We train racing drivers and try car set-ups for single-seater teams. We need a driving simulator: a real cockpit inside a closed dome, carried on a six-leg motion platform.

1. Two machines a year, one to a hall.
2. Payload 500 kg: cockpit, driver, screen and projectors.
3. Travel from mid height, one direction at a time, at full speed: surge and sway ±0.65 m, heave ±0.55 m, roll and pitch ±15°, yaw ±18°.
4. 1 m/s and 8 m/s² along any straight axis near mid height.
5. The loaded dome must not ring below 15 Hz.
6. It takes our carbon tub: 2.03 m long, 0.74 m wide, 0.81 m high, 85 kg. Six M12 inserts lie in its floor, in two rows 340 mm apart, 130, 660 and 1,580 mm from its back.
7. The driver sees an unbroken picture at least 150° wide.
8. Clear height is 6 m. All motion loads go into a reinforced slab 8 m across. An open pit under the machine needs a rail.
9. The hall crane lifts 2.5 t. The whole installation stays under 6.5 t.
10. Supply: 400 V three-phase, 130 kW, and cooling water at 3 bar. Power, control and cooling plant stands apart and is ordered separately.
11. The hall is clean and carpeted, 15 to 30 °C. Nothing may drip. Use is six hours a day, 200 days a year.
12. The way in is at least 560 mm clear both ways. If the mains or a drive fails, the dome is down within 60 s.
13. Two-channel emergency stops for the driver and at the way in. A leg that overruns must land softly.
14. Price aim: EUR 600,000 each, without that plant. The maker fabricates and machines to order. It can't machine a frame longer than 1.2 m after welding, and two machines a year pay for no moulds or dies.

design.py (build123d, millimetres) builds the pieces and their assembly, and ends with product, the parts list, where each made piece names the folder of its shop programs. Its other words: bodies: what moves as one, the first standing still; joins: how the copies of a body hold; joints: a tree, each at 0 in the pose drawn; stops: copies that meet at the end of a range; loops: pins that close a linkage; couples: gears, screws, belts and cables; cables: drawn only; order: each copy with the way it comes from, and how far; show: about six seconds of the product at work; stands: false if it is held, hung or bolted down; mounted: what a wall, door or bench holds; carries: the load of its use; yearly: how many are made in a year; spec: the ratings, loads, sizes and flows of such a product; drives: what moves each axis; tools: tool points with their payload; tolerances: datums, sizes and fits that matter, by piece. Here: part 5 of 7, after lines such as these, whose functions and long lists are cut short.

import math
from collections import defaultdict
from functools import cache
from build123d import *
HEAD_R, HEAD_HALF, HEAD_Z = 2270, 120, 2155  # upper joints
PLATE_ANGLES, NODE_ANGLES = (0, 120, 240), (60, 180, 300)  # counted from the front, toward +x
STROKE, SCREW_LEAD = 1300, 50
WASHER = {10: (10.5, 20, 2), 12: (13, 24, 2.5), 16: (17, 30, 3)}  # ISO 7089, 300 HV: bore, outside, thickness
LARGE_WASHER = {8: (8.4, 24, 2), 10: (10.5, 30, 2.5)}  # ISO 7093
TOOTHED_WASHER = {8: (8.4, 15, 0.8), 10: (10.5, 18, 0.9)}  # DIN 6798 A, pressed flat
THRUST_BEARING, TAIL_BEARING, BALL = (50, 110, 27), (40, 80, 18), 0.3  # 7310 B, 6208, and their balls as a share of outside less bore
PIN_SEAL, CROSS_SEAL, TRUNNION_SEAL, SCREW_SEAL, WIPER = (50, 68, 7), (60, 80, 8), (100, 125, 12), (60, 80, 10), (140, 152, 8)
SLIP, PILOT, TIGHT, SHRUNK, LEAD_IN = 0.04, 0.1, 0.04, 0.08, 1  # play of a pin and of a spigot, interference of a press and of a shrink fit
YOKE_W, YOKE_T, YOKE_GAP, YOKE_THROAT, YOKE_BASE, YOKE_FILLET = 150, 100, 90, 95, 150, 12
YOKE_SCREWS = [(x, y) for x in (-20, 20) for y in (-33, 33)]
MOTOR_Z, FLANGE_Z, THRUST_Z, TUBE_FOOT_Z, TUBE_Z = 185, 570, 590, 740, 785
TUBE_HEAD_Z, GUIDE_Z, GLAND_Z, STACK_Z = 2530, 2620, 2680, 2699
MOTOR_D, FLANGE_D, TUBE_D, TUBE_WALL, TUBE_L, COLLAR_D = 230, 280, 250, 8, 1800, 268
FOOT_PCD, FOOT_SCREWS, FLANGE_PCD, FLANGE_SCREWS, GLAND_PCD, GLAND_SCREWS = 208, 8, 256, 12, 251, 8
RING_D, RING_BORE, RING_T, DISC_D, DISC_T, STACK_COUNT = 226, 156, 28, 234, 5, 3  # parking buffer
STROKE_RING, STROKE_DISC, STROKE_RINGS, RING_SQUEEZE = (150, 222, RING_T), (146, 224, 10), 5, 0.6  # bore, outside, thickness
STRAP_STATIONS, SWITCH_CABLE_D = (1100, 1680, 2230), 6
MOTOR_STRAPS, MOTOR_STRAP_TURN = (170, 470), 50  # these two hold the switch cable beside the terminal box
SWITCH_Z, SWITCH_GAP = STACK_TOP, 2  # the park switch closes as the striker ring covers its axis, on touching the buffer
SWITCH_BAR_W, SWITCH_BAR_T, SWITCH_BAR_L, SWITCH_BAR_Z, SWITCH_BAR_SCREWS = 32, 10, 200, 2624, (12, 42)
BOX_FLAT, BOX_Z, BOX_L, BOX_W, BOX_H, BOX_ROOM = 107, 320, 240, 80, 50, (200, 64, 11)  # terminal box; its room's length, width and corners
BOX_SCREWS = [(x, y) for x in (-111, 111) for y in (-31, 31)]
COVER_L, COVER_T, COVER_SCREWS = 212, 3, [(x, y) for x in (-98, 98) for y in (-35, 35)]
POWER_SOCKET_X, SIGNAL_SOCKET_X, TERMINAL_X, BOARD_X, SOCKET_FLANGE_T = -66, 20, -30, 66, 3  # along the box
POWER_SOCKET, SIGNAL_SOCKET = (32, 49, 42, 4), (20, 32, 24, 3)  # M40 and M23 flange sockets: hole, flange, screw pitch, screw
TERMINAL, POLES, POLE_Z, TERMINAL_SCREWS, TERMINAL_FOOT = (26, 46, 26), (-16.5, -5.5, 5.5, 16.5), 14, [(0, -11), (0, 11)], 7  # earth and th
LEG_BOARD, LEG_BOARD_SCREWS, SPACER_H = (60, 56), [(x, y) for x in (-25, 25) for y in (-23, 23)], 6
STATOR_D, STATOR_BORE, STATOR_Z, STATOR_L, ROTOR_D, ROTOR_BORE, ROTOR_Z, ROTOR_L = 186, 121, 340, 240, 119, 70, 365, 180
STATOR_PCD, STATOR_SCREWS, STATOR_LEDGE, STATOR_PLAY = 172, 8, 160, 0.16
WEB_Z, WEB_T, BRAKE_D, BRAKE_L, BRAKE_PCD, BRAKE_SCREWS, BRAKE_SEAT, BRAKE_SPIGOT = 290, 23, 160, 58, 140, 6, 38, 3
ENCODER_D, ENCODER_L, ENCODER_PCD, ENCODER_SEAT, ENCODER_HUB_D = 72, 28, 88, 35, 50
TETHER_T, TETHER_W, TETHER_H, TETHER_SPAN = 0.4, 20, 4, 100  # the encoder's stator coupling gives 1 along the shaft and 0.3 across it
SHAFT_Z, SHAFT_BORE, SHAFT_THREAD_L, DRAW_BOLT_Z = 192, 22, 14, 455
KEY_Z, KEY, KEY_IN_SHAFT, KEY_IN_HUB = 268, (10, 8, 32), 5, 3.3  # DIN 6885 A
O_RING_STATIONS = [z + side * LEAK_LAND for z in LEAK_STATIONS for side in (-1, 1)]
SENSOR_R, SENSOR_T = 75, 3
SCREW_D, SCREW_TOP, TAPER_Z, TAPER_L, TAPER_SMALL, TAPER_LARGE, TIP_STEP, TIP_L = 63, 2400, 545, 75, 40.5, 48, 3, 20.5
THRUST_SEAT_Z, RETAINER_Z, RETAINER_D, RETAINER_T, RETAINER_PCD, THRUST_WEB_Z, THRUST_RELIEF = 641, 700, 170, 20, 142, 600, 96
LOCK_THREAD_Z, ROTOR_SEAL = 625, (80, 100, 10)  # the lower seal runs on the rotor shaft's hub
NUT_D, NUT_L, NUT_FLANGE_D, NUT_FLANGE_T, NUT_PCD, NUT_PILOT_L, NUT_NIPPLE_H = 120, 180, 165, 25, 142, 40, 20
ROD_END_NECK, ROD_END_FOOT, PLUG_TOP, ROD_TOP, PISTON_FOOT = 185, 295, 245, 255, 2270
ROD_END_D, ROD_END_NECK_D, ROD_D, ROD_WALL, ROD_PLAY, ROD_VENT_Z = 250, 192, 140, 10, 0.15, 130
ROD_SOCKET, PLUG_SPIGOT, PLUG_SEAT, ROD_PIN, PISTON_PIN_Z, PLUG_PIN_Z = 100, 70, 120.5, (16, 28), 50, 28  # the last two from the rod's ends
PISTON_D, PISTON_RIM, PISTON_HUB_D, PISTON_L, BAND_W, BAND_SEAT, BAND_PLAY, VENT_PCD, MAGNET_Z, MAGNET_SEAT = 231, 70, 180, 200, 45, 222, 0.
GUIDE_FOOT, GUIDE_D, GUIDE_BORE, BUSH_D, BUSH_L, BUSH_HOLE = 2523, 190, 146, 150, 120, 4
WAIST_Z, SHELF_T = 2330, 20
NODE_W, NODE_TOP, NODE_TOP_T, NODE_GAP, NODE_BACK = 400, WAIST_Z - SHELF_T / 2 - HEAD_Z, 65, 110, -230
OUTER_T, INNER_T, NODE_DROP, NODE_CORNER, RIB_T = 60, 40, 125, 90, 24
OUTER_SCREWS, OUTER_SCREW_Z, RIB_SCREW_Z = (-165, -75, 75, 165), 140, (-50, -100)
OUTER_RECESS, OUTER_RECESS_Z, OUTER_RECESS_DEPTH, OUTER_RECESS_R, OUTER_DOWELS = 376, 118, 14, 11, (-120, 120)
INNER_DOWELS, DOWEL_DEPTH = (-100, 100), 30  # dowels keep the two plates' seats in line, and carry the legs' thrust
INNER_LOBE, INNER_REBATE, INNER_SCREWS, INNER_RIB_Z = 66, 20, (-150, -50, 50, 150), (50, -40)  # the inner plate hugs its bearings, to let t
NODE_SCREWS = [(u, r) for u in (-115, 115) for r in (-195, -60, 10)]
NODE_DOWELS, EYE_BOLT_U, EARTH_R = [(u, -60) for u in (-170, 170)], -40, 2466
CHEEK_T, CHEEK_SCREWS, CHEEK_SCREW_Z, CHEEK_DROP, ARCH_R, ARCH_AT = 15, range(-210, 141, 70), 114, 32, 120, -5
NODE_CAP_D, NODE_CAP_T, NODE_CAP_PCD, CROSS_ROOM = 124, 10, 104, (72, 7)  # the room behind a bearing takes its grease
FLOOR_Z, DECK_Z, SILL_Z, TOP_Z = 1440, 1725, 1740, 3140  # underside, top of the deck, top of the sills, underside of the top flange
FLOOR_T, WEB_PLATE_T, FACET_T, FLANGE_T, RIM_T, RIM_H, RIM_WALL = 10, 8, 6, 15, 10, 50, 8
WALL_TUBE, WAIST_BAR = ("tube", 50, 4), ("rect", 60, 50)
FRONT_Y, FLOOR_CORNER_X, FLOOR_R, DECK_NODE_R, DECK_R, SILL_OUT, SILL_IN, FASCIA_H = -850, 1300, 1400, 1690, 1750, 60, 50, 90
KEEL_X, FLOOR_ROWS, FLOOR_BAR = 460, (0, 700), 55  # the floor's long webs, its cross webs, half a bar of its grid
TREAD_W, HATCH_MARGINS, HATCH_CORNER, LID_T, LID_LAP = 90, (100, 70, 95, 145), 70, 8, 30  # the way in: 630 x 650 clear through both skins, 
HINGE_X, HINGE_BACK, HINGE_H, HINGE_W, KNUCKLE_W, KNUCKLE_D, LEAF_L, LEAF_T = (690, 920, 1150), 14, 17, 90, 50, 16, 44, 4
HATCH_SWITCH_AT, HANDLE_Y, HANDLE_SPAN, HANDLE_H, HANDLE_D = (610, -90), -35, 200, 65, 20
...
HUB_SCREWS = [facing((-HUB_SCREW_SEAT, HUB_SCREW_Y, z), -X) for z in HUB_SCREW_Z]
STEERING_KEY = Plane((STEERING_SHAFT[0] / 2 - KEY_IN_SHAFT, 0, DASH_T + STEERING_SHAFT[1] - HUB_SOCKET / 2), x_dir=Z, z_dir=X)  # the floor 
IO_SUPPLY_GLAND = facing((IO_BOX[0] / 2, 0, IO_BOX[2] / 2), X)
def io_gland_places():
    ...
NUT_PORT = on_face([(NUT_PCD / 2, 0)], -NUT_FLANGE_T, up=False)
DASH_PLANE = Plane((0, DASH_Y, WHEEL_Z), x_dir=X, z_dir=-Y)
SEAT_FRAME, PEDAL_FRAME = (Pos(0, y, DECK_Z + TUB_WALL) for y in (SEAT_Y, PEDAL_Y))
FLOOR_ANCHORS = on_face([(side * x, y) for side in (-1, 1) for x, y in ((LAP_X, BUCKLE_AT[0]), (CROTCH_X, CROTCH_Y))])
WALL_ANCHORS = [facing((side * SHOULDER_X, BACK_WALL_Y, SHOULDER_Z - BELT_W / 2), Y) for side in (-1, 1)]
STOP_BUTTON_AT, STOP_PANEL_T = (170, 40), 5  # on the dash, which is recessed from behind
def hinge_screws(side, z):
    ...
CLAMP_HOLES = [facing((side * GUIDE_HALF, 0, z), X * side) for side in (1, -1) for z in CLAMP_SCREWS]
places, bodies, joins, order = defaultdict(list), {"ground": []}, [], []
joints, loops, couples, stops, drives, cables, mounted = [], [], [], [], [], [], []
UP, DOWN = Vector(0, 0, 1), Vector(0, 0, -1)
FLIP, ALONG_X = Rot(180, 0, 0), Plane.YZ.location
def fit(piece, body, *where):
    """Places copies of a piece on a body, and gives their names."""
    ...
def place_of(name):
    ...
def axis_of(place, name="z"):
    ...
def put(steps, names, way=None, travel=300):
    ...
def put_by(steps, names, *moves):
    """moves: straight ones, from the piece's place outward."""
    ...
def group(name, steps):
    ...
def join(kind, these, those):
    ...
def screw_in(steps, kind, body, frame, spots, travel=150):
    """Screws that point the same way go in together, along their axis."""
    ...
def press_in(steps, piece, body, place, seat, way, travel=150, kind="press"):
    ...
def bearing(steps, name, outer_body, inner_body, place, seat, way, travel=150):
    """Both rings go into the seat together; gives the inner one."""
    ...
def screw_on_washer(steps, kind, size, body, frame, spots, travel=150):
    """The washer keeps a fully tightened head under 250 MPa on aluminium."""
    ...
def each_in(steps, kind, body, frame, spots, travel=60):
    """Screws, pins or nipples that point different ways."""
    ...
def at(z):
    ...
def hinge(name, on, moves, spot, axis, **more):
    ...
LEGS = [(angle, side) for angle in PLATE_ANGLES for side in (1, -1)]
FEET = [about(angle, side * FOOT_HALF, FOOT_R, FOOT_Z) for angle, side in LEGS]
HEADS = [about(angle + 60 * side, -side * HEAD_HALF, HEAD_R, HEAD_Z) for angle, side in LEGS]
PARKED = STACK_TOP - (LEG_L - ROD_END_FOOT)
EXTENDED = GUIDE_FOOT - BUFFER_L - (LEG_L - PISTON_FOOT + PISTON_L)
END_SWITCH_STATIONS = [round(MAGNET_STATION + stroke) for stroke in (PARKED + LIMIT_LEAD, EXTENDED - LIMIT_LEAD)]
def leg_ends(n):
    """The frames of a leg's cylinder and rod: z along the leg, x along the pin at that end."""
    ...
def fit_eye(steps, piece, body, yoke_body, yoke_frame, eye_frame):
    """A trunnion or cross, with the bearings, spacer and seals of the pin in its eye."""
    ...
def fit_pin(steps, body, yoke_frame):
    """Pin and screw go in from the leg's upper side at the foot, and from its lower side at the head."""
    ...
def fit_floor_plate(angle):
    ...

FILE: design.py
def fit_leg(n, angle, side):
    """Builds one leg aside, and pins it to its trunnion; its head lies on a trestle until the node is closed. Gives the two seals of its cross."""
    foot, head, outward, node_outward = FEET[n - 1], HEADS[n - 1], about(angle, 0, 1, 0), about(angle + 60 * side, 0, 1, 0)
    leg, top = leg_ends(n)
    up, down, pin, head_pin = axis_of(leg), -axis_of(leg), axis_of(leg, "x"), -axis_of(top, "x")
    trunnion, cylinder, screw, steady, rod, cross = (f"{body} {n}" for body in ("trunnion", "cylinder", "screw", "steady", "rod", "cross"))
    steps, piston_frame = [], top * at(-PISTON_FOOT) * Rot(0, 0, 90 - 45 * side)  # turned so that the parked nut's nipple faces the grease plug

    # ball screw and rod
    ball_screw, ball_nut = fit("Ball screw", screw, leg * at(TAPER_Z)), fit("Ball nut", rod, piston_frame)
    put(steps, ball_screw + ball_nut)
    sub, tip = [], leg * at(SCREW_TOP + TIP_STEP)
    join("press", bearing(sub, "Tail bearing", steady, screw, tip, put(sub, fit("Screw steady", steady, tip)), down), ball_screw)
    put(steps, group(f"steady {n}", sub), up)
    screw_in(steps, "Steady washer", screw, tip, [at(TAIL_BEARING[2])])
    screw_in(steps, "Screw M16x35", screw, tip, [at(TAIL_BEARING[2] + 3)])
    sub = []
    piston = put(sub, fit("Piston", rod, piston_frame))
    tube = press_in(sub, "Rod", rod, top * at(-ROD_TOP - ROD_L), piston, up)
    plug = press_in(sub, "Rod plug", rod, top * at(-ROD_TOP), tube, up)
    for frame, spots, seat in ((piston_frame, PISTON_PINS, piston), (top, radial(ROD_D, -ROD_TOP - PLUG_PIN_Z, 4), plug)):
        join("press", each_in(sub, "Dowel 16x28", rod, frame, [spot * at(-ROD_PIN[1] - 1) for spot in spots]), seat)
    press_in(sub, "Magnet ring", rod, piston_frame * at(MAGNET_Z), piston, up, 2100, "glue")  # all round, as the rod twists by 40 degrees
    press_in(sub, "Wear band", rod, piston_frame, piston, down, kind="glue")
    put(steps, group(f"rod {n}", sub), up, 1800)
    screw_in(steps, "Screw M12x45", rod, piston_frame, bolt_circle(NUT_PCD, 6, -NUT_FLANGE_T, up=False), 350)
    screw_in(steps, "Nut nipple", rod, piston_frame, NUT_PORT, 350)

    # thrust bearings
    sub = []
    retainer = put(sub, fit("Bearing retainer", cylinder, leg * at(RETAINER_Z)))
    press_in(sub, "Screw seal", cylinder, leg * at(RETAINER_Z + RETAINER_T - SCREW_SEAL[2]), retainer, up)
    put(steps, group(f"retainer {n}", sub), down)
    put(steps, fit("Thrust shim", cylinder, leg * at(SCREW_SHOULDER)), down)
    sub = []
    thrust_housing = put(sub, fit("Thrust housing", cylinder, leg * at(THRUST_Z)))
    for k in range(2):
        join("press", bearing(sub, "Thrust bearing", cylinder, screw, leg * at(THRUST_SEAT_Z + k * THRUST_BEARING[2]), thrust_housing, up), ball_screw)
    put(steps, group(f"thrust housing {n}", sub), down)
    screw_on_washer(steps, "Screw M10x120", 10, cylinder, leg, bolt_circle(RETAINER_PCD, 6, THRUST_WEB_Z, up=False), 250)
    put(steps, fit("Lock nut M50", screw, leg * at(THRUST_SEAT_Z) * FLIP), down)
    press_in(steps, "Rotor seal", cylinder, leg * at(THRUST_WEB_Z + ROTOR_SEAL[2]) * FLIP, thrust_housing, down)
    screw_in(steps, "Thrust nipple", cylinder, leg * at(THRUST_Z), [FEED_PORT])
    screw_in(steps, "Grease relief", cylinder, leg * at(THRUST_Z), [DRAIN_PORT])

    # barrel, guide and parking buffer
    sub = []
    barrel = put(sub, fit("Outer tube", cylinder, leg * at(TUBE_Z)))
    press_in(sub, "Tube foot", cylinder, leg * at(TUBE_FOOT_Z), barrel, down, kind="glue")
    screw_in(sub, "Grease plug", cylinder, leg, [GREASE_PLACE * at(-0.5)])
    for z in STRAP_STATIONS:
        press_in(sub, "Cable strap", cylinder, leg * at(z), barrel, up, TUBE_L, kind="tie")
    press_in(sub, "Tube head", cylinder, leg * at(TUBE_HEAD_Z), barrel, up, kind="glue")
    for z in END_SWITCH_STATIONS:
        press_in(sub, "End switch", cylinder, leg * Plane((-TUBE_D / 2, 0, z), x_dir=(0, 0, 1), z_dir=(-1, 0, 0)).location, barrel, -pin, kind="glue")
    put(steps, group(f"barrel {n}", sub), up, 2300)
    sub = []
    guide = put(sub, fit("Guide housing", cylinder, leg * at(GUIDE_Z)))
    press_in(sub, "Guide bush", cylinder, leg * at(GLAND_Z - BUSH_L), guide, up, 200)
    buffer, under = guide, GUIDE_FOOT
    for piece, sizes in [("Stroke disc", STROKE_DISC)] + STROKE_RINGS * [("Stroke buffer", STROKE_RING), ("Stroke disc", STROKE_DISC)]:
        under -= sizes[2]
        buffer = press_in(sub, piece, cylinder, leg * at(under), buffer, down, kind="glue")
    each_in(sub, "Breather", cylinder, leg, BREATHER_PLACES)
    screw_in(sub, "Grease nipple", cylinder, leg, [GUIDE_NIPPLE])
    put(steps, group(f"guide {n}", sub), up, 700)
    sub = []
    below = put(sub, fit("Gland", cylinder, leg * at(GLAND_Z)))
    press_in(sub, "Rod wiper", cylinder, leg * at(STACK_Z) * FLIP, below, up)
    put(steps, group(f"gland {n}", sub), up)
    screw_in(steps, "Screw M8x100", cylinder, leg, bolt_circle(GLAND_PCD, GLAND_SCREWS, STACK_Z), 300)
    for k in range(STACK_COUNT):
        below = press_in(steps, "Buffer ring", cylinder, leg * at(STACK_Z + k * (RING_T + DISC_T)), below, up, 250, "glue")
        below = press_in(steps, "Buffer disc", cylinder, leg * at(STACK_Z + k * (RING_T + DISC_T) + RING_T), below, up, 250, "glue")
    sub, landing = [], top * at(-ROD_END_FOOT)
    rod_end = put(sub, fit("Rod end", rod, landing))
    put(sub, fit("Striker ring", rod, landing), down)
    each_in(sub, "Set screw M8x20", rod, landing, [spot * at(-PILOT / 2) for spot in STRIKER_SCREWS])
    put(steps, group(f"rod end {n}", sub), up)
    bar = leg * Plane((-COLLAR_D / 2, 0, SWITCH_BAR_Z), x_dir=(0, 0, 1), z_dir=(-1, 0, 0)).location
    put(steps, fit("Switch bar", cylinder, bar), -pin)
    screw_in(steps, "Screw M6x20", cylinder, leg, switch_bar_places(SWITCH_BAR_T))
    screw_in(steps, "Park switch", cylinder, bar, on_face([(SWITCH_Z - SWITCH_BAR_Z, 0)], SWITCH_BAR_T))

    # motor, brake and encoder
    sub = []
    shaft = put(sub, fit("Rotor shaft", screw, leg * at(SHAFT_Z)))
    rotor = press_in(sub, "Motor rotor", screw, leg * at(ROTOR_Z), shaft, down, 400)
    put(steps, group(f"rotor {n}", sub), down)
    join("press", shaft, ball_screw)
    screw_in(steps, "Screw M12x120", screw, leg, on_face([(0, 0)], DRAW_BOLT_Z, up=False), 450)
    sub = []
    stator = put(sub, fit("Motor stator", cylinder, leg * at(STATOR_Z)))
    press_in(sub, "Winding sensor", cylinder, leg * Pos(-SENSOR_R, 0, STATOR_Z), stator, down, kind="glue")
    for z in O_RING_STATIONS:
        sub.append({"put": fit("Jacket O-ring", cylinder, leg * at(z)), "in_place": "opened"})
        join("press", sub[-1]["put"], stator)  # stretched into its groove
    motor_housing = put(sub, fit("Motor housing", cylinder, leg * at(MOTOR_Z)), down, 400)
    screw_in(sub, "Screw M6x60", cylinder, leg, bolt_circle(STATOR_PCD, STATOR_SCREWS, WEB_Z, up=False), 200)
    put(steps, group(f"motor {n}", sub), down, 500)
    screw_on_washer(steps, "Screw M12x200", 12, cylinder, leg, bolt_circle(FLANGE_PCD, FLANGE_SCREWS, FLANGE_Z, up=False), 650)
    join("press", bearing(steps, "Tail bearing", cylinder, screw, leg * at(TAIL_Z), [], down, 200), shaft)
    put(steps, fit("Wave spring", cylinder, leg * at(WEB_Z + BRAKE_SPIGOT)), down, 200)
    put(steps, fit("Brake shim", screw, leg * at(WEB_Z)), down, 200)
    key = fit("Brake key", screw, leg * Plane((KEY_SEAT, 0, KEY_Z), x_dir=(0, 0, 1), z_dir=(1, 0, 0)).location)
    put_by(steps, key, pin * 10, down * 200)
    put(steps, fit("Brake body", cylinder, leg * at(WEB_Z)) + fit("Brake disc", screw, leg * at(WEB_Z)), down)
    screw_in(steps, "Screw M8x75", cylinder, leg, bolt_circle(BRAKE_PCD, BRAKE_SCREWS, WEB_Z - BRAKE_L, up=False), 200)
    put(steps, fit("Brake spacer", screw, leg * at(WEB_Z - BRAKE_L)), down)
    encoder_hub = fit("Encoder hub", screw, leg * at(WEB_Z - BRAKE_L - ENCODER_L))
    put(steps, fit("Encoder case", cylinder, leg * at(WEB_Z - BRAKE_L)) + fit("Encoder tether", cylinder, leg * at(WEB_Z - BRAKE_L)) + encoder_hub, down)
    put(steps, fit("Lock nut M35", screw, leg * at(WEB_Z - BRAKE_L - ENCODER_L) * FLIP), down)
    screw_in(steps, "Screw M4x10", cylinder, leg, bolt_circle(ENCODER_PCD, 2, WEB_Z - BRAKE_L - TETHER_T, up=False))
    foot_cap = put(steps, fit("Foot cap", cylinder, leg * at(YOKE_BASE)), down)
    screw_on_washer(steps, "Screw M10x55", 10, cylinder, leg, bolt_circle(FOOT_PCD, FOOT_SCREWS, YOKE_BASE, up=False))
    screw_in(steps, "Hose fitting", cylinder, leg, hose_ports())
    for z, seat in zip(MOTOR_STRAPS, (foot_cap, motor_housing)):
        steps.append({"put": fit("Foot strap", cylinder, leg * at(z) * Rot(0, 0, side * MOTOR_STRAP_TURN)), "in_place": "tied"})
        join("tie", steps[-1]["put"], seat)

    # terminal box: the sockets go onto the loose frame with their tails crimped on; the tails and the stator's leads are clamped or plugged through its open top, and the cover comes last
    flat, sub = leg * on_flat([(0, 0)])[0], []
    board, terminal, box = flat * Pos(BOARD_X, 0), flat * Pos(TERMINAL_X, 0), flat * at(BOX_H / 2) * Rot(90 - 90 * side, 0, 0)
    screw_in(steps, "Board spacer", cylinder, board, on_face(LEG_BOARD_SCREWS))
    screw_in(steps, "Leg board", cylinder, board, [at(SPACER_H)])
    screw_in(steps, "Screw M3x14", cylinder, board, on_face(LEG_BOARD_SCREWS, SPACER_H + 1.6))
    screw_in(steps, "Terminal block", cylinder, terminal, [at(0)])
    screw_in(steps, "Screw M3x14", cylinder, terminal, on_face(TERMINAL_SCREWS, TERMINAL_FOOT))
    put(sub, fit("Terminal box", cylinder, box))
    for piece, wall, socket in (("Power connector", POWER_WALL, POWER_SOCKET), ("Signal connector", SIGNAL_WALL, SIGNAL_SOCKET)):
        screw_in(sub, piece, cylinder, box, [wall])
        screw_in(sub, f"Screw M{socket[3]}x10", cylinder, box * wall, socket_screws(socket, SOCKET_FLANGE_T))
    put(steps, group(f"terminal box {n}", sub), axis_of(flat), 150)
    screw_in(steps, "Screw M5x60", cylinder, flat, on_face(BOX_SCREWS, BOX_H))
    screw_in(steps, "Terminal cover", cylinder, flat, [at(BOX_H)])
    screw_in(steps, "Screw M4x10", cylinder, flat, on_face(COVER_SCREWS, BOX_H + COVER_T))

    # the universal joints at both ends
    head_yoke, eye_frame, sub, seals = top * Rot(0, 180, 0), Plane(head, x_dir=head_pin, z_dir=node_outward).location, [], []
    for frame, kind in ((leg, "Screw M16x90"), (head_yoke, "Screw M16x180")):
        body = cylinder if frame is leg else rod
        put(steps, fit("Yoke", body, frame), -axis_of(frame))
        screw_in(steps, kind, body, frame, on_face(YOKE_SCREWS, YOKE_THROAT, up=False), 400)
    eye = fit_eye(sub, "Upper cross", cross, rod, head_yoke, eye_frame)
    for end in (eye_frame, eye_frame * FLIP):
        seals.append(put(sub, fit("Cross seal", "dome", end * at(NODE_GAP + CROSS_SEAL[2] + 1) * FLIP), axis_of(end), 60))
        press_in(sub, "Cross bearing inner ring", cross, end * at(NODE_GAP + CROSS_SEAT) * FLIP, eye, axis_of(end), 60)
    put(steps, group(cross, sub), up)
    fit_pin(steps, rod, head_yoke)
    put_by(order, group(f"leg {n}", steps), up * 150, UP * 3200)
    order[-1]["turn"] = {"at": list(foot), "axis": list(pin), "angle": -10 * side}  # the crane sets its fork over the eye, and then swings its head in
    fit_pin(order, cylinder, leg)

    # The pivots and the rod's twist follow the six strokes. With every buffer squeezed right in, the pivots use 65, 50, 64 and 83 degrees from foot to head, in which nothing meets.
    hinge(f"foot {n}", "ground", trunnion, foot, outward)
    hinge(f"foot pin {n}", trunnion, cylinder, foot, pin)
    joints.append({"name": f"leg {n}", "type": "turn-slide", "on": cylinder, "moves": rod, "at": list(foot + up * GUIDE_Z), "axis": list(up), "range": [round(PARKED, 1), round(EXTENDED, 1)]})
    hinge(f"screw {n}", cylinder, screw, foot + up * THRUST_SEAT_Z, up)
    hinge(f"steady {n}", screw, steady, foot + up * SCREW_TOP, up)
    hinge(f"head pin {n}", rod, cross, head, head_pin)
    if n == 1:
        hinge("head 1", cross, "dome", head, node_outward)
    else:
        loops.extend({"between": [cross, "dome"], "at": list(head + node_outward * r), "axis": list(node_outward)} for r in (-CROSS_END, CROSS_END))  # one at each bearing
    # The rod's twist turns the nut too, by 3 of stroke either way, which the controller takes out and this ratio leaves out
    couples.append({"follows": f"screw {n}", "drive": f"leg {n}.slide", "ratio": -360 / SCREW_LEAD, "between": ball_screw + ball_nut, "unit": True})
    stops.append({"joint": f"leg {n}.slide", "at": round(PARKED, 1), "between": rod_end + below})
    stops.append({"joint": f"leg {n}.slide", "at": round(EXTENDED, 1), "between": piston + buffer})
    drives.append({"joint": f"leg {n}.slide", "by": stator + rotor, "rated": 12400, "peak": 24800, "speed": 1000, "brake": True})  # 110 and 220 N m at 1200 rpm, 90% through the screw
    return seals

def fit_node(angle, seals):
    """Closes a node round its two crosses: the plates bring the cups to the cones, and the seals are pushed home with a split sleeve."""
    outward, across, centre = about(angle, 0, 1, 0), about(angle, 1, 0, 0), about(angle, 0, HEAD_R, HEAD_Z)
    node = Plane(centre, x_dir=across, z_dir=UP).location
    outer = Plane(centre + outward * NODE_GAP, x_dir=across, z_dir=outward).location
    inner = Plane(centre - outward * NODE_GAP, x_dir=-across, z_dir=-outward).location
    upright = Plane(centre, x_dir=outward, z_dir=-across).location
    for piece, frame, sense in (("Node outer plate", outer, 1), ("Node inner plate", inner, -1)):
        steps, way = [], axis_of(frame)
        plate = put(steps, fit(piece, "dome", frame))
        for bore in on_face(NODE_BORES, CROSS_SEAT, up=False):
            press_in(steps, "Cross bearing outer ring", "dome", frame * bore, plate, -way * sense)
        join("press", [name for pair in seals for name in pair[sense < 0]], plate)
        put(order, group(f"{piece} {angle}", steps), way, 100)
        if sense > 0:
            put(order, fit("Node rib", "dome", upright), UP)
        screw_in(order, "Screw M12x60", "dome", frame, on_face([(0, z) for z in (RIB_SCREW_Z if sense > 0 else INNER_RIB_Z)], INNER_T))
    screw_in(order, "Cross shim", "dome", inner, on_face(NODE_BORES, CROSS_SEAT))
    screw_in(order, "Node cap", "dome", inner, on_face(NODE_BORES, INNER_T))
    screw_in(order, "Screw M8x25", "dome", inner, [Pos(*bore) * hole for bore in NODE_BORES for hole in bolt_circle(NODE_CAP_PCD, 4, INNER_T + NODE_CAP_T)])
    screw_in(order, "Grease nipple", "dome", inner, on_face(NODE_BORES, INNER_T + NODE_CAP_T))
    join("press", screw_in(order, "Dowel 16x50", "dome", node, on_face([(u, NODE_GAP + INNER_T / 2) for u in INNER_DOWELS], NODE_UNDER - DOWEL_DEPTH)), plate)
    top, recess = screw_in(order, "Node top plate", "dome", node, [at(NODE_UNDER)]), OUTER_T - OUTER_RECESS_DEPTH
    join("press", screw_in(order, "Dowel 20x50", "dome", node, on_face([(u, -r) for u, r in NODE_DOWELS], NODE_TOP - DOWEL_DEPTH)), top)
    join("press", screw_in(order, "Dowel 16x80", "dome", outer, on_face([(u, OUTER_SCREW_Z) for u in OUTER_DOWELS], -DOWEL_DEPTH)), top)
    screw_on_washer(order, "Screw M16x70", 16, "dome", node, on_face([(u, NODE_GAP + INNER_T / 2) for u in INNER_SCREWS], NODE_TOP - INNER_COUNTERBORE[1]))
    screw_on_washer(order, "Bolt M16x80", 16, "dome", outer, on_face([(u, OUTER_SCREW_Z) for u in OUTER_SCREWS], recess))
    each_in(order, "Grease nipple", "dome", outer, OUTER_NIPPLES)
    for side in (1, -1):
        cheek = upright * at(side * (NODE_W + CHEEK_T) / 2)
        put(order, fit("Node cheek", "dome", cheek), -across * side)
        screw_in(order, "Bolt M12x35", "dome", cheek, on_face(CHEEK_HOLES, side * CHEEK_T / 2, up=side > 0))
    return outer


cross_seals = defaultdict(list)
for angle in PLATE_ANGLES:
    fit_floor_plate(angle)
for n, (angle, side) in enumerate(LEGS, 1):
    cross_seals[(angle + 60 * side) % 360].append(fit_leg(n, angle, side))
outer_plates = {angle: fit_node(angle, cross_seals[angle]) for angle in NODE_ANGLES}
EYE_FRAME = outer_plates[60] * EYE_BOLT_PLACE
EARTH_FRAME = Plane(about(60, 0, EARTH_R, SHELF_UNDER - TOOTHED_WASHER[8][2]), x_dir=about(60, 0, 1, 0), z_dir=DOWN).location
screw_in(order, "Eye bolt", "dome", EYE_FRAME, [at(0)])


class Side:
    """Turns the right side's members about the machine's axis, then mirrors them to the left if asked."""

    def __init__(self, angle=0, mirror=False):
        self.angle, self.sign = angle, -1 if mirror else 1

    def __call__(self, vector):
        v = Vector(vector).rotate(Axis.Z, self.angle)
        return Vector(self.sign * v.X, v.Y, v.Z)

    def place(self, plane):
        return Plane(self(plane.origin), x_dir=self(plane.x_dir), z_dir=self(plane.z_dir) * self.sign).location


RIGHT, LEFT = Side(), Side(0, True)
REAR_SIDES = [RIGHT, LEFT, Side(120), Side(120, True)]


def weld_on(steps, piece, member, side, way, *onto, shift=Location(), travel=150):
    """Adds a member or panel to a weldment (MIG, stitched along the facets)."""
    names = put(steps, fit(piece, "dome", shift * side.place(member.plane)), side(way), travel)
    join("weld", names, sum(onto, []))
    return names


def bolt_on(steps, kind, spots, side=RIGHT, travel=60):
    """spots: points, each with the way that its head looks."""
    return screw_in(steps, kind, "dome", Location(), [facing(side(spot), side(way)) for spot, way in spots], travel)


def bolt_on_washer(steps, kind, washer, thickness, spots, side=RIGHT, travel=60):
    bolt_on(steps, washer, spots, side, travel)
    bolt_on(steps, kind, [(Vector(spot) + way * thickness, way) for spot, way in spots], side, travel)


def bolt_bonded(steps, kind, spots, side=RIGHT, travel=60):
    """Joins two weldments. Their holes are drilled through both as they stand clamped together, after welding; the first bolt's toothed washer bonds them to earth."""
    bolt_on_washer(steps, kind, "Toothed washer M10", TOOTHED_WASHER[10][2], spots[:1], side, travel)
    bolt_on_washer(steps, kind, "Washer M10", WASHER[10][2], spots[1:], side, travel)


def bolt_sill(steps, spots, side):
    """The floor hangs on through bolts, with a washer on each side. They are turned from below, and an open spanner holds the nut."""
    bolt_on_washer(steps, "Bolt M10x40", "Washer M10", WASHER[10][2], [((x, y, WEB_HIGH), DOWN) for x, y in spots], side)
    bolt_on_washer(steps, "Nut M10", "Washer M10", WASHER[10][2], [((x, y, SILL_Z), UP) for x, y in spots], side, 20)


def weld_floor(steps):
    grids, decks, fronts, keels, rims, outriggers = {}, {}, {}, {}, {}, {}
    grids[RIGHT] = weld_on(steps, "Floor grid", FLOOR_GRID, RIGHT, UP)
    grids[LEFT] = weld_on(steps, "Floor grid", FLOOR_GRID, LEFT, UP, grids[RIGHT])
    beam = weld_on(steps, "Front beam", FRONT_BEAM, RIGHT, UP, *grids.values())
    middle = weld_on(steps, "Node outrigger", NODE_OUTRIGGER, Side(90), UP, *grids.values())
    for side, grid in grids.items():
        fronts[side] = weld_on(steps, "Front web", FRONT_WEB, side, UP, grid, beam)
        keels[side] = weld_on(steps, "Keel web", KEEL_WEB, side, UP, grid, beam)
        turns = [Side(angle, side is LEFT) for angle in (0, 30, 60)]
        outriggers[side] = row = [weld_on(steps, "Outrigger", OUTRIGGER, turn, UP, grid) for turn in turns] + [middle]
        rims[side] = weld_on(steps, "Side web", SIDE_WEB, side, UP, grid, keels[side], row[0]) + weld_on(steps, "Front rim web", FRONT_RIM_WEB, side, UP, grid, row[0])
        for k, turn in enumerate(turns):
            rims[side] += weld_on(steps, "Rim web", RIM_WEB, turn, UP, grid, *row[k:k + 2])
    crosses = [weld_on(steps, "Cross web", CROSS_WEB, RIGHT, UP, *grids.values(), *keels.values(), shift=Pos(0, y)) for y in FLOOR_ROWS]
    for side in grids:
        piece, panel = ("Deck", DECK) if side is RIGHT else ("Hatch deck", HATCH_DECK)
        decks[side] = weld_on(steps, piece, panel, side, UP, beam, fronts[side], keels[side], rims[side], *crosses, *outriggers[side], *decks.values())
        weld_on(steps, "Tub arch", TUB_ARCH, side, UP, decks[side])
    for side, deck in zip(REAR_SIDES, (RIGHT, LEFT, LEFT, RIGHT)):
        row = outriggers[deck]
        weld_on(steps, "Node fascia", NODE_FASCIA, side, DOWN, decks[deck], *(row[:1] if side is deck else row[2:]))
        weld_on(steps, "Infill fascia", INFILL_FASCIA, side, DOWN, decks[deck], *(row[:2] if side is deck else row[1:3]))
    weld_on(steps, "IO plate", IO_PLATE, RIGHT, -Y, fronts[RIGHT])
    return fronts, grids, decks


def weld_lower_rear(steps, side, sill):
    """From a node's rear hanger tube to the bolted joint, under the waist."""
    flange = weld_on(steps, "Joint flange", JOINT_FLANGE, side, UP, sill)
    stay = weld_on(steps, "Stay tube", STAY_TUBE, side, -Y + UP, sill)
    hanger = weld_on(steps, "Hanger tube", HANGER_TUBE, side, UP, sill)
    weld_on(steps, "Skirt facet", SKIRT_FACET, side, -SKIRT_FACET.plane.z_dir, sill, hanger, stay)
    lower = weld_on(steps, "Rear lower facet", REAR_LOWER_FACET, side, -X + UP * 0.4, flange, stay)
    return dict(flange=flange, hanger=hanger, stay=stay, lower=lower)


def weld_upper_rear(steps, side, shelf, flank, parts):
    waist = weld_on(steps, "Rear waist tube", REAR_WAIST_TUBE, side, UP, shelf, parts["flange"], parts["lower"])
    brace = weld_on(steps, "Rear brace", REAR_BRACE, side, UP, shelf)
    weld_on(steps, "Rear gable", REAR_GABLE, side, X + UP * 0.09, waist, brace, parts["flange"])
    spandrel = weld_on(steps, "Rear spandrel", REAR_SPANDREL, side, UP, brace, flank)
    return parts["flange"] + brace + spandrel + weld_on(steps, "Rear strut", REAR_STRUT, side, UP, shelf)


def weld_lower_front(steps, side, web, grid, sill):
    bay = weld_on(steps, "Bay side", BAY_SIDE, side, -Y, web)
    chin = weld_on(steps, "Chin", CHIN, side, -Y, grid, bay)
    knee = weld_on(steps, "Knee plate", KNEE_PLATE, side, -Y, bay, chin)
    weld_on(steps, "Beam back", BEAM_BACK, side, UP, chin, web)
    beam = weld_on(steps, "Beam web", BEAM_WEB, side, BEAM_NORMAL, chin, knee, web)
    hanger = weld_on(steps, "Hanger tube", HANGER_TUBE, Side(-120, side is RIGHT), UP, sill)
    lower = weld_on(steps, "Lower facet", LOWER_FACET, side, LOWER_FACET.plane.z_dir, beam, hanger)
    for y in BAR_STATIONS:
        weld_on(steps, "Bar lug", BAR_LUG, side, UP, bay, shift=Pos(0, y))
    return dict(block=weld_on(steps, "Waist block", WAIST_BLOCK, side, UP, bay, knee, beam), hanger=hanger, lower=lower)


def weld_upper_front(steps, side, shelf, flank, parts):
    waist = weld_on(steps, "Front waist tube", FRONT_WAIST_TUBE, side, UP, shelf, parts["block"], parts["lower"])
    mouth, post = (weld_on(steps, piece, tube, side, UP, parts["block"]) for piece, tube in (("Mouth tube", MOUTH_TUBE), ("Post tube", POST_TUBE)))
    brace = weld_on(steps, "Front brace", FRONT_BRACE, side, UP, shelf)
    top = mouth + post + brace + weld_on(steps, "Mouth facet", MOUTH_FACET, side, MOUTH_FACET.plane.z_dir, mouth, post)
    weld_on(steps, "Front gable", FRONT_GABLE, side, FRONT_GABLE.plane.z_dir, waist, post, brace)
    top += weld_on(steps, "Front spandrel", FRONT_SPANDREL, side, UP, brace, flank)
    return top + weld_on(steps, "Front strut", FRONT_STRUT, side, UP, shelf)


def weld_node_section(steps, side, wings):
    """wings: for both sides of the node, the turn that lays its flank there, the pieces under the waist, and the function that goes on above."""
    hangers = [parts["hanger"] for _, _, parts, _ in wings]
    apron = weld_on(steps, "Node apron", NODE_APRON, side, -NODE_APRON.plane.z_dir, *hangers)
    shelf = weld_on(steps, "Node shelf", NODE_SHELF, side, UP, apron, *hangers, *(parts.get("stay", []) for _, _, parts, _ in wings))
    face, flanges = weld_on(steps, "Node face", NODE_FACE, side, UP, shelf), []
    flanks = [weld_on(steps, "Node flank", NODE_FLANK, turn, NODE_FLANK.plane.z_dir, shelf, face) for turn, _, _, _ in wings]
    tops = [upper(steps, wing, shelf, flank, parts) for (_, wing, parts, upper), flank in zip(wings, flanks)]
    for (_, wing, _, upper), top in zip(wings, tops):
        piece, flange = ("Front top flange", FRONT_TOP_FLANGE) if upper is weld_upper_front else ("Node top flange", NODE_TOP_FLANGE)
        flanges += weld_on(steps, piece, flange, wing, UP, top, face, flanges)
    return shelf


def weld_infill(number, halves):
    steps, blocks, top = [], [], []
    sill = weld_on(steps, "Infill sill", INFILL_SILL, halves[0], UP)
    for side in halves:
        flange = weld_on(steps, "Infill flange", INFILL_FLANGE, side, UP, sill)
        prop, leg = (weld_on(steps, piece, tube, side, UP, sill) for piece, tube in (("Infill prop", INFILL_PROP), ("Infill leg", INFILL_LEG)))
        skirt = weld_on(steps, "Infill skirt", INFILL_SKIRT, side, -X + UP * 0.4, flange, prop)
        blocks.append(block := weld_on(steps, "Infill block", INFILL_BLOCK, side, UP, prop, leg))
        stub = weld_on(steps, "Infill stub", INFILL_STUB, side, UP, flange, block, skirt)
        raker, riser = (weld_on(steps, piece, tube, side, UP, block) for piece, tube in (("Infill raker", INFILL_RAKER), ("Infill riser", INFILL_RISER)))
        weld_on(steps, "Infill gable", INFILL_GABLE, side, X + UP * 0.09, flange, stub, raker)
        top += flange + raker + riser
    outward = halves[0](about(120, 0, 1, 0))
    weld_on(steps, "Infill tie", INFILL_TIE, halves[0], about(120, 0, 1, 0), *blocks)
    press_in(steps, "Infill top flange", "dome", Plane((0, 0, TOP_Z), x_dir=outward, z_dir=UP).location, top, UP, kind="weld")
    return group(f"infill {number}", steps), outward


def weld_roof():
    steps, rims, arcs = [], {}, {}
    floor = put(steps, fit("Hub plate", "dome", at(HUB_Z - HUB_PLATE_T)))
    drums = {angle: press_in(steps, "Hub drum", "dome", Rot(0, 0, angle - 90) * at(HUB_Z), floor, UP, kind="weld") for angle in (0, 120, 240)}
    press_in(steps, "Hub plate", "dome", at(HUB_TOP), sum(drums.values(), []), UP, kind="weld")
    ring = []
    for angle, piece, panel, side in ((30, "Front rim", FRONT_RIM, RIGHT), (75, "Node rim", NODE_RIM, RIGHT), (120, None, None, None), (165, "Node rim", NODE_RIM, REAR_SIDES[3]),
                                      (195, "Node rim", NODE_RIM, REAR_SIDES[2]), (240, None, None, None), (285, "Node rim", NODE_RIM, LEFT), (330, "Front rim", FRONT_RIM, LEFT)):
        before = ring[-1:] + ring[:1] * (angle == 330)
        if piece:
            rims[angle] = weld_on(steps, piece, panel, side, UP, before)
            for name, strip in (("Mouth upstand", MOUTH_UPSTAND), ("Front upstand", FRONT_UPSTAND)) if panel is FRONT_RIM else (("Node upstand", NODE_UPSTAND),):
                weld_on(steps, name, strip, side, UP, rims[angle])
        else:
            rims[angle] = press_in(steps, "Infill rim", "dome", Rot(0, 0, angle - 90) * at(ROOF_Z - RIM_T), before, UP, kind="weld")
            press_in(steps, "Infill upstand", "dome", Rot(0, 0, angle - 90) * at(ROOF_Z), rims[angle], UP, kind="weld")
        ring += rims[angle]
    nearest = lambda things, angle: things[min(things, key=lambda a: abs((a - angle + 180) % 360 - 180))]
    for angle in BAY_ANGLES:
        ribs = []
        for side in (Side(angle), Side(-angle, True)):
            towards = angle + side.sign * 20
            piece, panel, cap = ("Side rib", SIDE_RIB, SIDE_RIB_CAP) if angle else ("Front rib", FRONT_RIB, FRONT_RIB_CAP)
            ribs.append(rib := weld_on(steps, piece, panel, side, UP, nearest(rims, towards), nearest(drums, towards)))
            if side.angle in (60, -300):
                speaker_side, hanger = side, weld_on(steps, "Speaker hanger", SPEAKER_HANGER, side, DOWN, rib)
            else:
                other_rib = rib
                weld_on(steps, "Roof gusset", ROOF_GUSSET, side, UP, rib, nearest(rims, towards))
            weld_on(steps, piece + " cap", cap, side, UP, rib)
            weld_on(steps, "Ridge cap", RIDGE_CAP, side, UP, rib)
        if angle:
            weld_on(steps, "Speaker stay", SPEAKER_STAY, speaker_side, DOWN, hanger, other_rib)
        weld_on(steps, "Projector tray", PROJECTOR_TRAY, Side(angle), DOWN, *ribs)
    for angle in BEAM_ANGLES:  # the middle one lands on a seam of the drum, and is welded to both sides of it
        shoe = weld_on(steps, "Beam shoe", BEAM_SHOE, Side(angle), UP, nearest(rims, angle))
        beam = weld_on(steps, "Roof beam", ROOF_BEAM_BAR, Side(angle), UP, shoe, *(drum for middle, drum in drums.items() if abs(middle - angle) <= 60))
        if angle in SCREEN_ANGLES:
            weld_on(steps, "Screen hanger", SCREEN_HANGER, Side(angle), DOWN, beam)
    for angle in BAY_ANGLES:
        tray = Rot(0, 0, angle) * TRAY_PLANE.location
        put(steps, fit("Projector", "dome", tray * at(TRAY_T / 2)), axis_of(tray))
        screw_in(steps, "Screw M8x25", "dome", tray, on_face(PROJECTOR_SCREWS, -TRAY_T / 2, up=False))
    for side in (Side(60), Side(60, True)):
        out = side(X)
        mount = Plane(side(SPEAKER_PLANE.from_local_coords((SPEAKER_R, SPEAKER_Z))) + out * WEB_PLATE_T / 2, x_dir=side(Y), z_dir=out).location
        put(steps, fit("Speaker", "dome", mount), out)
        screw_in(steps, "Screw M8x25", "dome", mount, on_face([(-60, 0), (60, 0)], -WEB_PLATE_T, up=False))
    mount = Plane((EXTENDER_AT[0], -GUSSET_R - WEB_PLATE_T / 2, EXTENDER_AT[1]), x_dir=X, z_dir=-Y).location
    put(steps, fit("Video extender", "dome", mount), -Y)
    screw_in(steps, "Screw M6x20", "dome", mount, on_face([(-60, 0), (60, 0)], -WEB_PLATE_T, up=False))
    for angle in SCREEN_ANGLES:
        put(steps, weld_screen(angle), DOWN)
        hung = [Rot(0, 0, angle - 90) * Pos(HANGER_R, u, SCREEN_TOP) for u in (-HANGER_SCREW, HANGER_SCREW)]
        put(steps, fit("Screen shim", "dome", *hung), about(angle, 0, -1, 0), 60)
        bolt_on_washer(steps, "Screw M8x50", "Large washer M8", LARGE_WASHER[8][2], [(spot.position + DOWN * SCREEN_RIB_T, DOWN) for spot in hung])
    for k, angle in enumerate(SEAM_ANGLES, 1):
        seam, panels = Rot(0, 0, angle - 90) * at(SCREEN_Z), [f"Screen panel-{k}", f"Screen panel-{k + 1}"]
        strip = press_in(steps, "Seam strip", "dome", seam, panels, about(angle, 0, 1, 0), 60, "glue")
        steps.append({"put": fit("Seam filler", "dome", seam), "in_place": "poured"})
        join("glue", steps[-1]["put"], panels + strip)
    return group("roof", steps)


def weld_screen(angle):
    steps, turn = [], Rot(0, 0, angle - 90)
    ledge = put(steps, fit("Screen ledge", "dome", turn * at(SCREEN_Z)))
    for side in (-1, 1):
        press_in(steps, "Screen foot", "dome", Pos(*polar(angle + side * SCREEN_FOOT_ANGLE, SCREEN_FOOT_R), DECK_Z + SCREEN_SHIM_T), ledge, DOWN, kind="weld")
    post = weld_on(steps, "Screen post", SCREEN_POST, RIGHT if angle < 180 else LEFT, UP, ledge) if angle != 180 else []
    rib = press_in(steps, "Screen top rib", "dome", turn * at(SCREEN_TOP - SCREEN_RIB_T), post, UP, kind="weld")
    press_in(steps, "Screen panel", "dome", turn * at(SCREEN_Z), ledge + rib, about(angle, 0, 1, 0), kind="glue")
    return group(f"screen {angle}", steps)


BULKHEAD_FRAME = Plane((0, TUB_BACK, DECK_Z), x_dir=X, z_dir=-Y).location
HATCH_SWITCH_FRAME = facing(LEFT((*HATCH_SWITCH_AT, WEB_HIGH)), DOWN)

def fit_hatch(steps):
    """The lid opens upward, away from a climber's face; its hinges' friction holds it from 40 degrees on."""
    knuckles, latch = [Pos(LEFT((x, HINGE_Y, DECK_Z + HINGE_H))) for x in HINGE_X], Pos(LEFT((*LATCH_AT, DECK_Z + LID_T)))
    sub, pull = [], Pos(LEFT((LID_HANDLE_X, LATCH_AT[1], DECK_Z + LID_T)))
    put(sub, fit("Hatch lid", "hatch", LEFT.place(HATCH_LID.plane)))
    put(sub, fit("Grab handle", "hatch", pull), UP, 60)
    screw_in(sub, "Screw M8x25", "hatch", pull, on_face(HANDLE_SCREWS, -LID_T, up=False))
    put(steps, group("hatch lid", sub), UP, 100)
    fixed, moving = fit("Deck leaf", "dome", *knuckles), fit("Lid leaf", "hatch", *knuckles)
    put(steps, fixed + moving, UP, 60)
    for body, spots in (("dome", hinge_screws(-1, 0)), ("hatch", hinge_screws(1, LID_T))):
        screw_in(steps, "Screw M5x12", body, Location(), [knuckle * spot for knuckle in knuckles for spot in spots], 40)
    housing, handle = fit("Latch housing", "hatch", latch), fit("Latch handle", "hatch latch", latch)
    put(steps, housing + handle, UP, 60)
    from_below = (DOWN * 60, -Y * 200, DOWN * 400)
    put_by(steps, fit("Latch cam", "hatch latch", latch), *from_below)
    put_by(steps, fit("Hatch switch", "dome", HATCH_SWITCH_FRAME), *from_below)
    grip = Pos(LADDER_X, HANDLE_Y, DECK_Z)
    put(steps, fit("Grab handle", "dome", grip), UP, 60)
    put_by(steps, fit("Screw M8x25", "dome", *(grip * spot for spot in on_face(HANDLE_SCREWS, -FLOOR_T, up=False))), *from_below)
    hinge("hatch", "dome", "hatch", knuckles[1].position, X, range=[0, 90], after={"hatch latch": 90}, holds_by=[fixed[1], moving[1]])
    hinge("hatch latch", "hatch", "hatch latch", latch.position, Z, range=[0, 90], holds_by=housing + handle)
    stops.extend({"joint": "hatch", "at": angle, "between": pair} for angle, pair in ((0, ["Hatch lid-1", "Hatch deck-1"]), (90, [moving[1], fixed[1]])))
    stops.extend({"joint": "hatch latch", "at": angle, "between": handle + housing} for angle in (0, 90))


def fit_lamps(steps):
    """Blue lamps round the waist show the dome in the darkened hall."""
    for piece, member in (("Front waist tube", FRONT_WAIST_TUBE), ("Rear waist tube", REAR_WAIST_TUBE), ("Infill tie", INFILL_TIE)):
        for k, place in enumerate(places[piece], 1):
            spot, out = (place * Pos(LAMP_SHARE * (member.b - member.a).length, 0)).position, axis_of(place, "y")
            out *= math.copysign(1, out.dot(spot))
            press_in(steps, "Marker lamp", "dome", Plane(spot + out * WALL_TUBE[1] / 2, x_dir=axis_of(place, "x"), z_dir=out).location, [f"{piece}-{k}"], out, 30, "glue")


def fit_cockpit():
    steps, dash, sub = [], DASH_PLANE.location, []
    put(steps, fit("Tub", "dome", Location()))
    case, shaft = fit("Steering motor", "dome", dash * at(-DASH_T)), fit("Steering shaft", "steering wheel", dash * at(-DASH_T))
    screw_in(steps, "Stop button", "dome", dash, [Pos(*STOP_BUTTON_AT)])
    put_by(steps, fit("Stop button nut", "dome", dash * on_face([STOP_BUTTON_AT], -STOP_PANEL_T, up=False)[0]), Y * 60, (-STOP_BUTTON_AT[0], 200, -120), Y * 800)
    put_by(steps, case + shaft, Y * 100, DOWN * 80, Y * 800)
    screw_in(steps, "Screw M10x45", "dome", dash, bolt_circle(STEERING_PCD, 4), 60)
    put_by(steps, fit("Pedal box", "dome", PEDAL_FRAME), UP * 5, -Y * 930, UP * 900)
    put_by(steps, fit("Screw M8x25", "dome", *(PEDAL_FRAME * spot for spot in on_face(PEDAL_SCREWS, PEDAL_PLATE_T))), UP * 40, -Y * 930, UP * 900)
    put(steps, fit("Seat", "dome", SEAT_FRAME), UP, 900)
    screw_in(steps, "Screw M8x25", "dome", SEAT_FRAME, on_face(SEAT_SCREWS, SEAT_LUG_T), 40)
    steps.append({"put": fit("Harness", "dome", SEAT_FRAME), "in_place": "threaded"})
    screw_on_washer(steps, "Bolt M12x25", 12, "dome", SEAT_FRAME, [anchor * at(BELT_T) for anchor in FLOOR_ANCHORS], 40)
    for kind, z in (("Washer M12", BELT_T), ("Bolt M12x25", BELT_T + WASHER[12][2])):  # beside the shoulder straps
        put_by(steps, fit(kind, "dome", *(SEAT_FRAME * anchor * at(z) for anchor in WALL_ANCHORS)), Y * 40, X * SHOULDER_X, Y * 650, UP * 900)
    hub = dash * at(STEERING_SHAFT[1] - HUB_SOCKET)
    screw_in(steps, "Steering key", "steering wheel", dash * at(-DASH_T), [STEERING_KEY.location], 30)
    join("clamp", put(steps, fit("Wheel hub", "steering wheel", hub), -Y, 150), shaft)
    screw_in(steps, "Screw M8x25", "steering wheel", hub, HUB_SCREWS, 60)
    release = hub * at(WHEEL_HUB_L)
    put(steps, fit("Release spline", "steering wheel", release), -Y, 60)
    screw_in(steps, "Screw M6x20", "steering wheel", release, bolt_circle(WHEEL_PCD, 3, RELEASE_FLANGE), 60)
    put(steps, fit("Release collar", "steering wheel", release), -Y, 60)
    put(steps, fit("Steering wheel", "steering wheel", release * at(RELEASE_L)), -Y, 100)
    screw_in(steps, "Screw M6x40", "steering wheel", release, bolt_circle(WHEEL_PCD, 3, RELEASE_L + 28), 60)
    plate = put(sub, fit("Hoop plate", "dome", Pos(0, HOOP_Y, TUB_CROWN)))
    press_in(sub, "Roll hoop", "dome", Pos(0, HOOP_Y, TUB_CROWN + HOOP_PLATE[2]), plate, UP, kind="weld")
    put(steps, group("roll hoop", sub), UP)
    bolt_on(steps, "Screw M12x40", [((x, HOOP_Y, TUB_CROWN + HOOP_PLATE[2]), UP) for x in (-HOOP_SCREW, HOOP_SCREW)])
    screw_in(steps, "Bulkhead", "dome", BULKHEAD_FRAME, [at(0)])
    put(steps, fit("Bulkhead foot", "dome", *(BULKHEAD_FRAME * Pos(x, 0, BULKHEAD_T) * Rot(0, -90, 0) for x, z in BULKHEAD_SCREWS[:2])), -Y, 60)
    screw_in(steps, "Screw M12x60", "dome", BULKHEAD_FRAME, on_face(BULKHEAD_SCREWS[:2], BULKHEAD_T + BRACKET[3]))
    screw_in(steps, "Screw M12x50", "dome", BULKHEAD_FRAME, on_face(BULKHEAD_SCREWS[2:], BULKHEAD_T))
    screw_in(steps, "Belt tensioner", "dome", BULKHEAD_FRAME, on_face(TENSIONER_SCREWS, BULKHEAD_T))
    screw_in(steps, "Screw M8x25", "dome", BULKHEAD_FRAME, on_face(TENSIONER_SCREWS, BULKHEAD_T + 10))
    hinge("steering", "dome", "steering wheel", DASH_PLANE.origin, Y, range=[-180, 180])
    drives.append({"joint": "steering", "by": case + shaft, "rated": 30, "peak": 60, "speed": 1500})
    return group("cockpit", steps)


IO_FRAME = Plane((IO_AT[0], FRONT_Y - IO_PLATE.thickness, IO_AT[1]), x_dir=X, z_dir=-Y).location


def fit_dome():
    steps = []
    webs, grids, decks = weld_floor(steps)
    sills = {side: weld_on(steps, "Front sill", FRONT_SILL, side, UP, decks[side]) for side in (RIGHT, LEFT)}  # along the inner edge and round the nose, where the floor's front corner hangs
    far_sill = weld_on(steps, "Rear sill", REAR_SILL, RIGHT, UP)
    for side in (RIGHT, LEFT):
        bolt_sill(steps, SILL_BOLTS[0] + SILL_BOLTS[3], side)
    for side, front_turn in ((RIGHT, Side(-120, True)), (LEFT, Side(-120))):
        wings = [(side, side, weld_lower_rear(steps, side, sills[side]), weld_upper_rear), (front_turn, side, weld_lower_front(steps, side, webs[side], grids[side], sills[side]), weld_upper_front)]
        shelf = weld_node_section(steps, side, wings)
        if side is RIGHT:
            guide = lambda u: Plane(about(60, u, 0, 0), x_dir=about(60, 0, 1, 0), z_dir=about(60, -1, 0, 0)).location
            cheek = press_in(steps, "Guide cheek", "dome", guide(-GUIDE_HALF - WEB_PLATE_T / 2), shelf, about(60, 0, 1, 0), kind="weld")
            bars = [weld_on(steps, "Guide bar", GUIDE_BAR, Side(60), X, cheek, shift=Pos(about(60, 0, r, z)), travel=30) for r, z in GUIDE_BARS]
            press_in(steps, "Guide cheek", "dome", guide(GUIDE_HALF + WEB_PLATE_T / 2), shelf + sum(bars, []), about(60, 0, 1, 0), kind="weld")
    weld_node_section(steps, REAR_SIDES[2], [(side, side, weld_lower_rear(steps, side, far_sill), weld_upper_rear) for side in REAR_SIDES[2:]])
    for number, halves in enumerate(((RIGHT, REAR_SIDES[3]), (LEFT, REAR_SIDES[2])), 1):
        put(steps, *weld_infill(number, halves))
        bolt_sill(steps, SILL_BOLTS[1] + SILL_BOLTS[2], halves[0])
    for side in REAR_SIDES:
        bolt_bonded(steps, "Bolt M10x30", [((r, -FLANGE_T, z), -Y) for r, z in JOINT_HOLES], side, 40)
    put(steps, fit_cockpit(), UP, 1500)
    bolt_on_washer(steps, "Bolt M12x35", "Washer M12", WASHER[12][2], [((x, y, WEB_HIGH), DOWN) for x, y in TUB_SCREWS])
    bolt_on(steps, "Screw M8x20", [((x, y, DECK_Z + BRACKET[3]), UP) for x, y in FOOT_BOLTS])
    screw_in(steps, "Shaker", "dome", BULKHEAD_FRAME, on_face([(0, SHAKER_Z)], BULKHEAD_T))
    screw_in(steps, "Screw M8x25", "dome", BULKHEAD_FRAME, on_face(SHAKER_SCREWS, BULKHEAD_T + 10))
    fit_hatch(steps)
    put(steps, weld_roof(), UP, 1500)
    rim_bolts = [side((x, y, ROOF_Z)) for sides, spots in (((RIGHT, LEFT), FRONT_BOLTS), (REAR_SIDES, NODE_BOLTS), ((Side(30), Side(150)), ARC_BOLTS)) for side in sides for x, y in spots]
    for spots in (rim_bolts[:len(FRONT_BOLTS)], rim_bolts[len(FRONT_BOLTS):]):
        bolt_bonded(steps, "Screw M10x30", [(spot, UP) for spot in spots])
    for x, y in SCREEN_FEET:
        outward = Vector(x, y).normalized()
        put(steps, fit("Screen shim", "dome", Plane((x, y, DECK_Z), x_dir=outward, z_dir=UP).location), -outward, 60)
    bolt_on_washer(steps, "Bolt M10x40", "Large washer M10", LARGE_WASHER[10][2], [((x, y, WEB_HIGH), DOWN) for x, y in SCREEN_FEET])
    for y in BAR_STATIONS:
        sub, middle = [], Pos(0, y, WAIST_Z)
        tube = weld_on(sub, "Bay bar", BAR, RIGHT, UP, shift=middle)
        for side in (1, -1):
            press_in(sub, "Bar end", "dome", middle * facing(X * side * BAR_HALF, X * side), tube, X * side, kind="weld")
            end, turn = [], middle * Rot(0, 0, 90 - 90 * side)
            put(end, fit("Rod end bearing", "dome", turn * Pos(BAR_EYE_X, 0)))
            put(end, fit("Thin nut M16", "dome", turn * facing(X * (BAR_HALF + BAR_END_L), X)), -X * side, 60)
            put(sub, group(f"rod end {-y} {side}", end), X * side, 60)
        put(steps, group(f"bar {-y}", sub), UP, 50)
        bolt_on(steps, "Screw M16x40", [((side * BAR_EYE_X, y, WAIST_Z + EYE_T / 2), UP) for side in (1, -1)], travel=45)
    for side in (RIGHT, LEFT):
        bolt_on(steps, "Bolt M12x25", [(CHIN.plane.from_local_coords((x, y, FACET_T / 2)), CHIN.plane.z_dir) for x, y, d in CHIN.holes], side, 30)
    tie = facing(about(60, -GUIDE_HALF - WEB_PLATE_T, *GUIDE_BARS[2]), about(60, -1, 0, 0))
    screw_in(steps, "Screw M12x130", "dome", tie, [at(0)], 140)
    screw_in(steps, "Nut M12", "dome", tie, [at(-2 * (GUIDE_HALF + WEB_PLATE_T)) * FLIP], 22)
    bolt_on(steps, "Screw M6x10", [((x, FRONT_Y, z), -Y) for x, z in BEAM_SCREWS], travel=30)  # spare fixing points, closed by their screws
    fit_lamps(steps)
    clamp = Rot(0, 0, 60) * Pos(0, -CLAMP_AT[0], CLAMP_AT[1])
    put(steps, fit("Cable clamp", "dome", clamp), UP, 100)
    for holes in (CLAMP_HOLES[:2], CLAMP_HOLES[2:]):
        screw_in(steps, "Screw M6x20", "dome", clamp, [hole * at(WEB_PLATE_T) for hole in holes], 30)
    screw_in(steps, "Board spacer", "dome", IO_FRAME, on_face(IO_BOARD_SCREWS), 40)
    screw_in(steps, "Cockpit board", "dome", IO_FRAME, [at(SPACER_H)], 40)
    screw_in(steps, "Screw M3x14", "dome", IO_FRAME, on_face(IO_BOARD_SCREWS, SPACER_H + 1.6), 40)
    sub = []
    put(sub, fit("IO cover", "dome", IO_FRAME))
    screw_in(sub, "Cable gland", "dome", IO_FRAME, io_gland_places(), 30)
    screw_in(sub, "Supply gland", "dome", IO_FRAME, [IO_SUPPLY_GLAND], 30)
    put(steps, group("IO cover", sub), -Y, 40)
    screw_in(steps, "Screw M5x60", "dome", IO_FRAME, on_face(IO_SCREWS, IO_BOX[2]), 62)
    put(order, group("dome", steps), UP, 1200)
    for angle in NODE_ANGLES:  # through the node's window
        for kind, z in (("Washer M16", SHELF_TOP), ("Bolt M16x55", SHELF_TOP + WASHER[16][2])):
            put_by(order, fit(kind, "dome", *(Pos(about(angle, u, HEAD_R + r, z)) for u, r in NODE_SCREWS)), UP * 148, about(angle, 0, 700, 0))
    for kind, z in (("Toothed washer M8", -TOOTHED_WASHER[8][2]), ("Earth lug", 0), ("Screw M8x20", 2)):  # on a bare spot of the weldment itself
        screw_in(order, kind, "dome", EARTH_FRAME, [at(z)], 30)


LOWERING_FRAME = Pos(*UMBILICAL_AT, UMBILICAL_OUTLET[2]) * Pos(*LOWERING_AT)


def fit_guards():
    """The foot guard, the rails and the ladder are welded aside, plugged, and anchored to the hall's floor."""
    def add_to(piece, member, frame, way, *onto, side=RIGHT):
        names = put(steps, fit(piece, "ground", frame * side.place(member.plane)), way, 100)
        join("weld", names, sum(onto, []))
        return names

    def add_foot(frame):
        feet.append(frame)
        mounted.extend(foot := add_to("Rail foot", RAIL_FOOT_PLATE, frame, UP))
        return foot

    def post_on_foot(piece, member, frame):
        return add_to(piece, member, frame, UP, add_foot(frame * Pos(member.a.X, 0)))

    def plug(piece, member, tubes, *ends):
        for tube in tubes:
            for end in ends:
                mouth = place_of(tube) * Plane((end * (member.b - member.a).length, 0, 0), x_dir=Y, z_dir=X if end else -X).location
                press_in(steps, piece, "ground", mouth, [tube], axis_of(mouth), 30)

    steps, feet, posts, runners = [], [], [], []
    for side in (RIGHT, LEFT):
        near, far = (add_foot(Pos(side.sign * GUARD_X, GUARD_Y + y)) for y in (0, GUARD_RUN - RAIL_FOOT / 2))
        posts += (post := add_to("Guard post", GUARD_POST, Location(), UP, near, side=side))
        runners += (runner := add_to("Guard runner", GUARD_RUNNER, Location(), UP, post, far, side=side))
        add_to("Guard brace", GUARD_BRACE, Location(), UP, post, runner, side=side)
    for k in range(GUARD_SLATS):
        add_to("Guard slat", GUARD_SLAT, at(GUARD_H - GUARD_SIZE / 2 - k * GUARD_PITCH), -Y, posts)
    plug("Guard plug", GUARD_POST, posts, 1)
    plug("Rail plug", GUARD_RUNNER, runners, 1)
    put(order, group("guard", steps), -Y)
    for start in RAMP_STARTS:
        steps, frame = [], Pos(*start) * Rot(0, 0, RAMP_ANGLE)
        posts = [post_on_foot(piece, member, frame) for piece, member in (("Low post", LOW_POST), ("Middle post", MIDDLE_POST), ("High post", HIGH_POST))]
        plug("Rail plug", RAMP_RAIL, add_to("Ramp rail", RAMP_RAIL, frame, UP, *posts), 0, 1)
        put(order, group(f"ramp rail {-start[0]}", steps), -axis_of(frame, "x"), 100)
    box = frame * Plane((RAMP_POSTS[-1], -RAIL_SIZE / 2, STOP_BOX_Z), x_dir=X, z_dir=-Y).location
    put(order, fit("Stop box", "ground", box) + fit("Stop box button", "ground", box * at(60)), axis_of(box))
    screw_in(order, "Screw M5x40", "ground", box, on_face([(0, y) for y in STOP_BOX_SCREWS], -RAIL_SIZE, up=False), 50)
    steps = []
    posts = [post_on_foot("Pit post", PIT_POST, Pos(*spot)) for spot in PIT_POSTS]
    for k, (piece, rail) in enumerate((("Left rail", LEFT_RAIL), ("Right rail", RIGHT_RAIL), ("Side rail", SIDE_RAIL), ("Side rail", SIDE_RAIL))):
        shift = Vector(PIT_POSTS[k]) - Vector(PIT_POSTS[min(k, 2)])
        for z in (RAIL_MID, RAIL_H):
            add_to(piece, rail, Pos(shift) * at(z), UP, posts[k], posts[k + 1])
    plug("Rail plug", PIT_POST, sum(posts, []), 1)
    put(order, group("pit rail", steps), UP, 100)
    steps, frame, (low, high) = [], Pos(LADDER_X, LADDER_Y), (LADDER_STILE.a, LADDER_STILE.b)
    stiles = [add_to("Ladder stile", LADDER_STILE, frame, UP, add_foot(frame * Pos(side((low.X, low.Y, 0)))), side=side) for side in (RIGHT, LEFT, Side(180), Side(180, True))]
    for z in LADDER_RUNGS:
        add_to("Ladder rung", LADDER_RUNG, frame * Pos(0, low.Y + (high.Y - low.Y) * (z - low.Z) / (high.Z - low.Z), z), -Y, *stiles[:2])
    plug("Ladder plug", LADDER_TOP, add_to("Ladder top", LADDER_TOP, frame, UP, *stiles), 0, 1)
    put(order, group("ladder", steps), UP, 100)
    for foot in feet:
        mounted.extend(screw_in(order, "Rail anchor", "ground", foot, on_face(RAIL_ANCHORS, RAIL_FOOT_T), 40))
    for piece, spot in (("Floor outlet", DUCT_AT), ("Umbilical outlet", UMBILICAL_AT)):
        mounted.extend(put(order, fit(piece, "ground", Pos(*spot)), UP, 100))
    screw_in(order, "Lowering station", "ground", LOWERING_FRAME, [at(0)])
    screw_in(order, "Screw M5x12", "ground", LOWERING_FRAME, on_face(LOWERING_SCREWS, LOWERING_EAR_T))
    return box


fit_dome()
STOP_BOX_FRAME = fit_guards()


# ================================================================ cables and hoses
ORANGE, GREY, BLUE, PALE, JET = "#e8601c rubber", "#8d8f90 rubber", "#2a7fc0 rubber", "#cfc9a8 rubber", "black rubber"
WORLD = Location()


def way(body, frame, *spots):
    """Points of a cable on one body, in a frame: (x, y, z), or (x, y, z, direction) where that is given."""
    turned = lambda v: (frame * Pos(*v)).position - frame.position
    return [(body, (frame * Pos(*spot[:3])).position, turned(spot[3]) if len(spot) > 3 else None) for spot in spots]
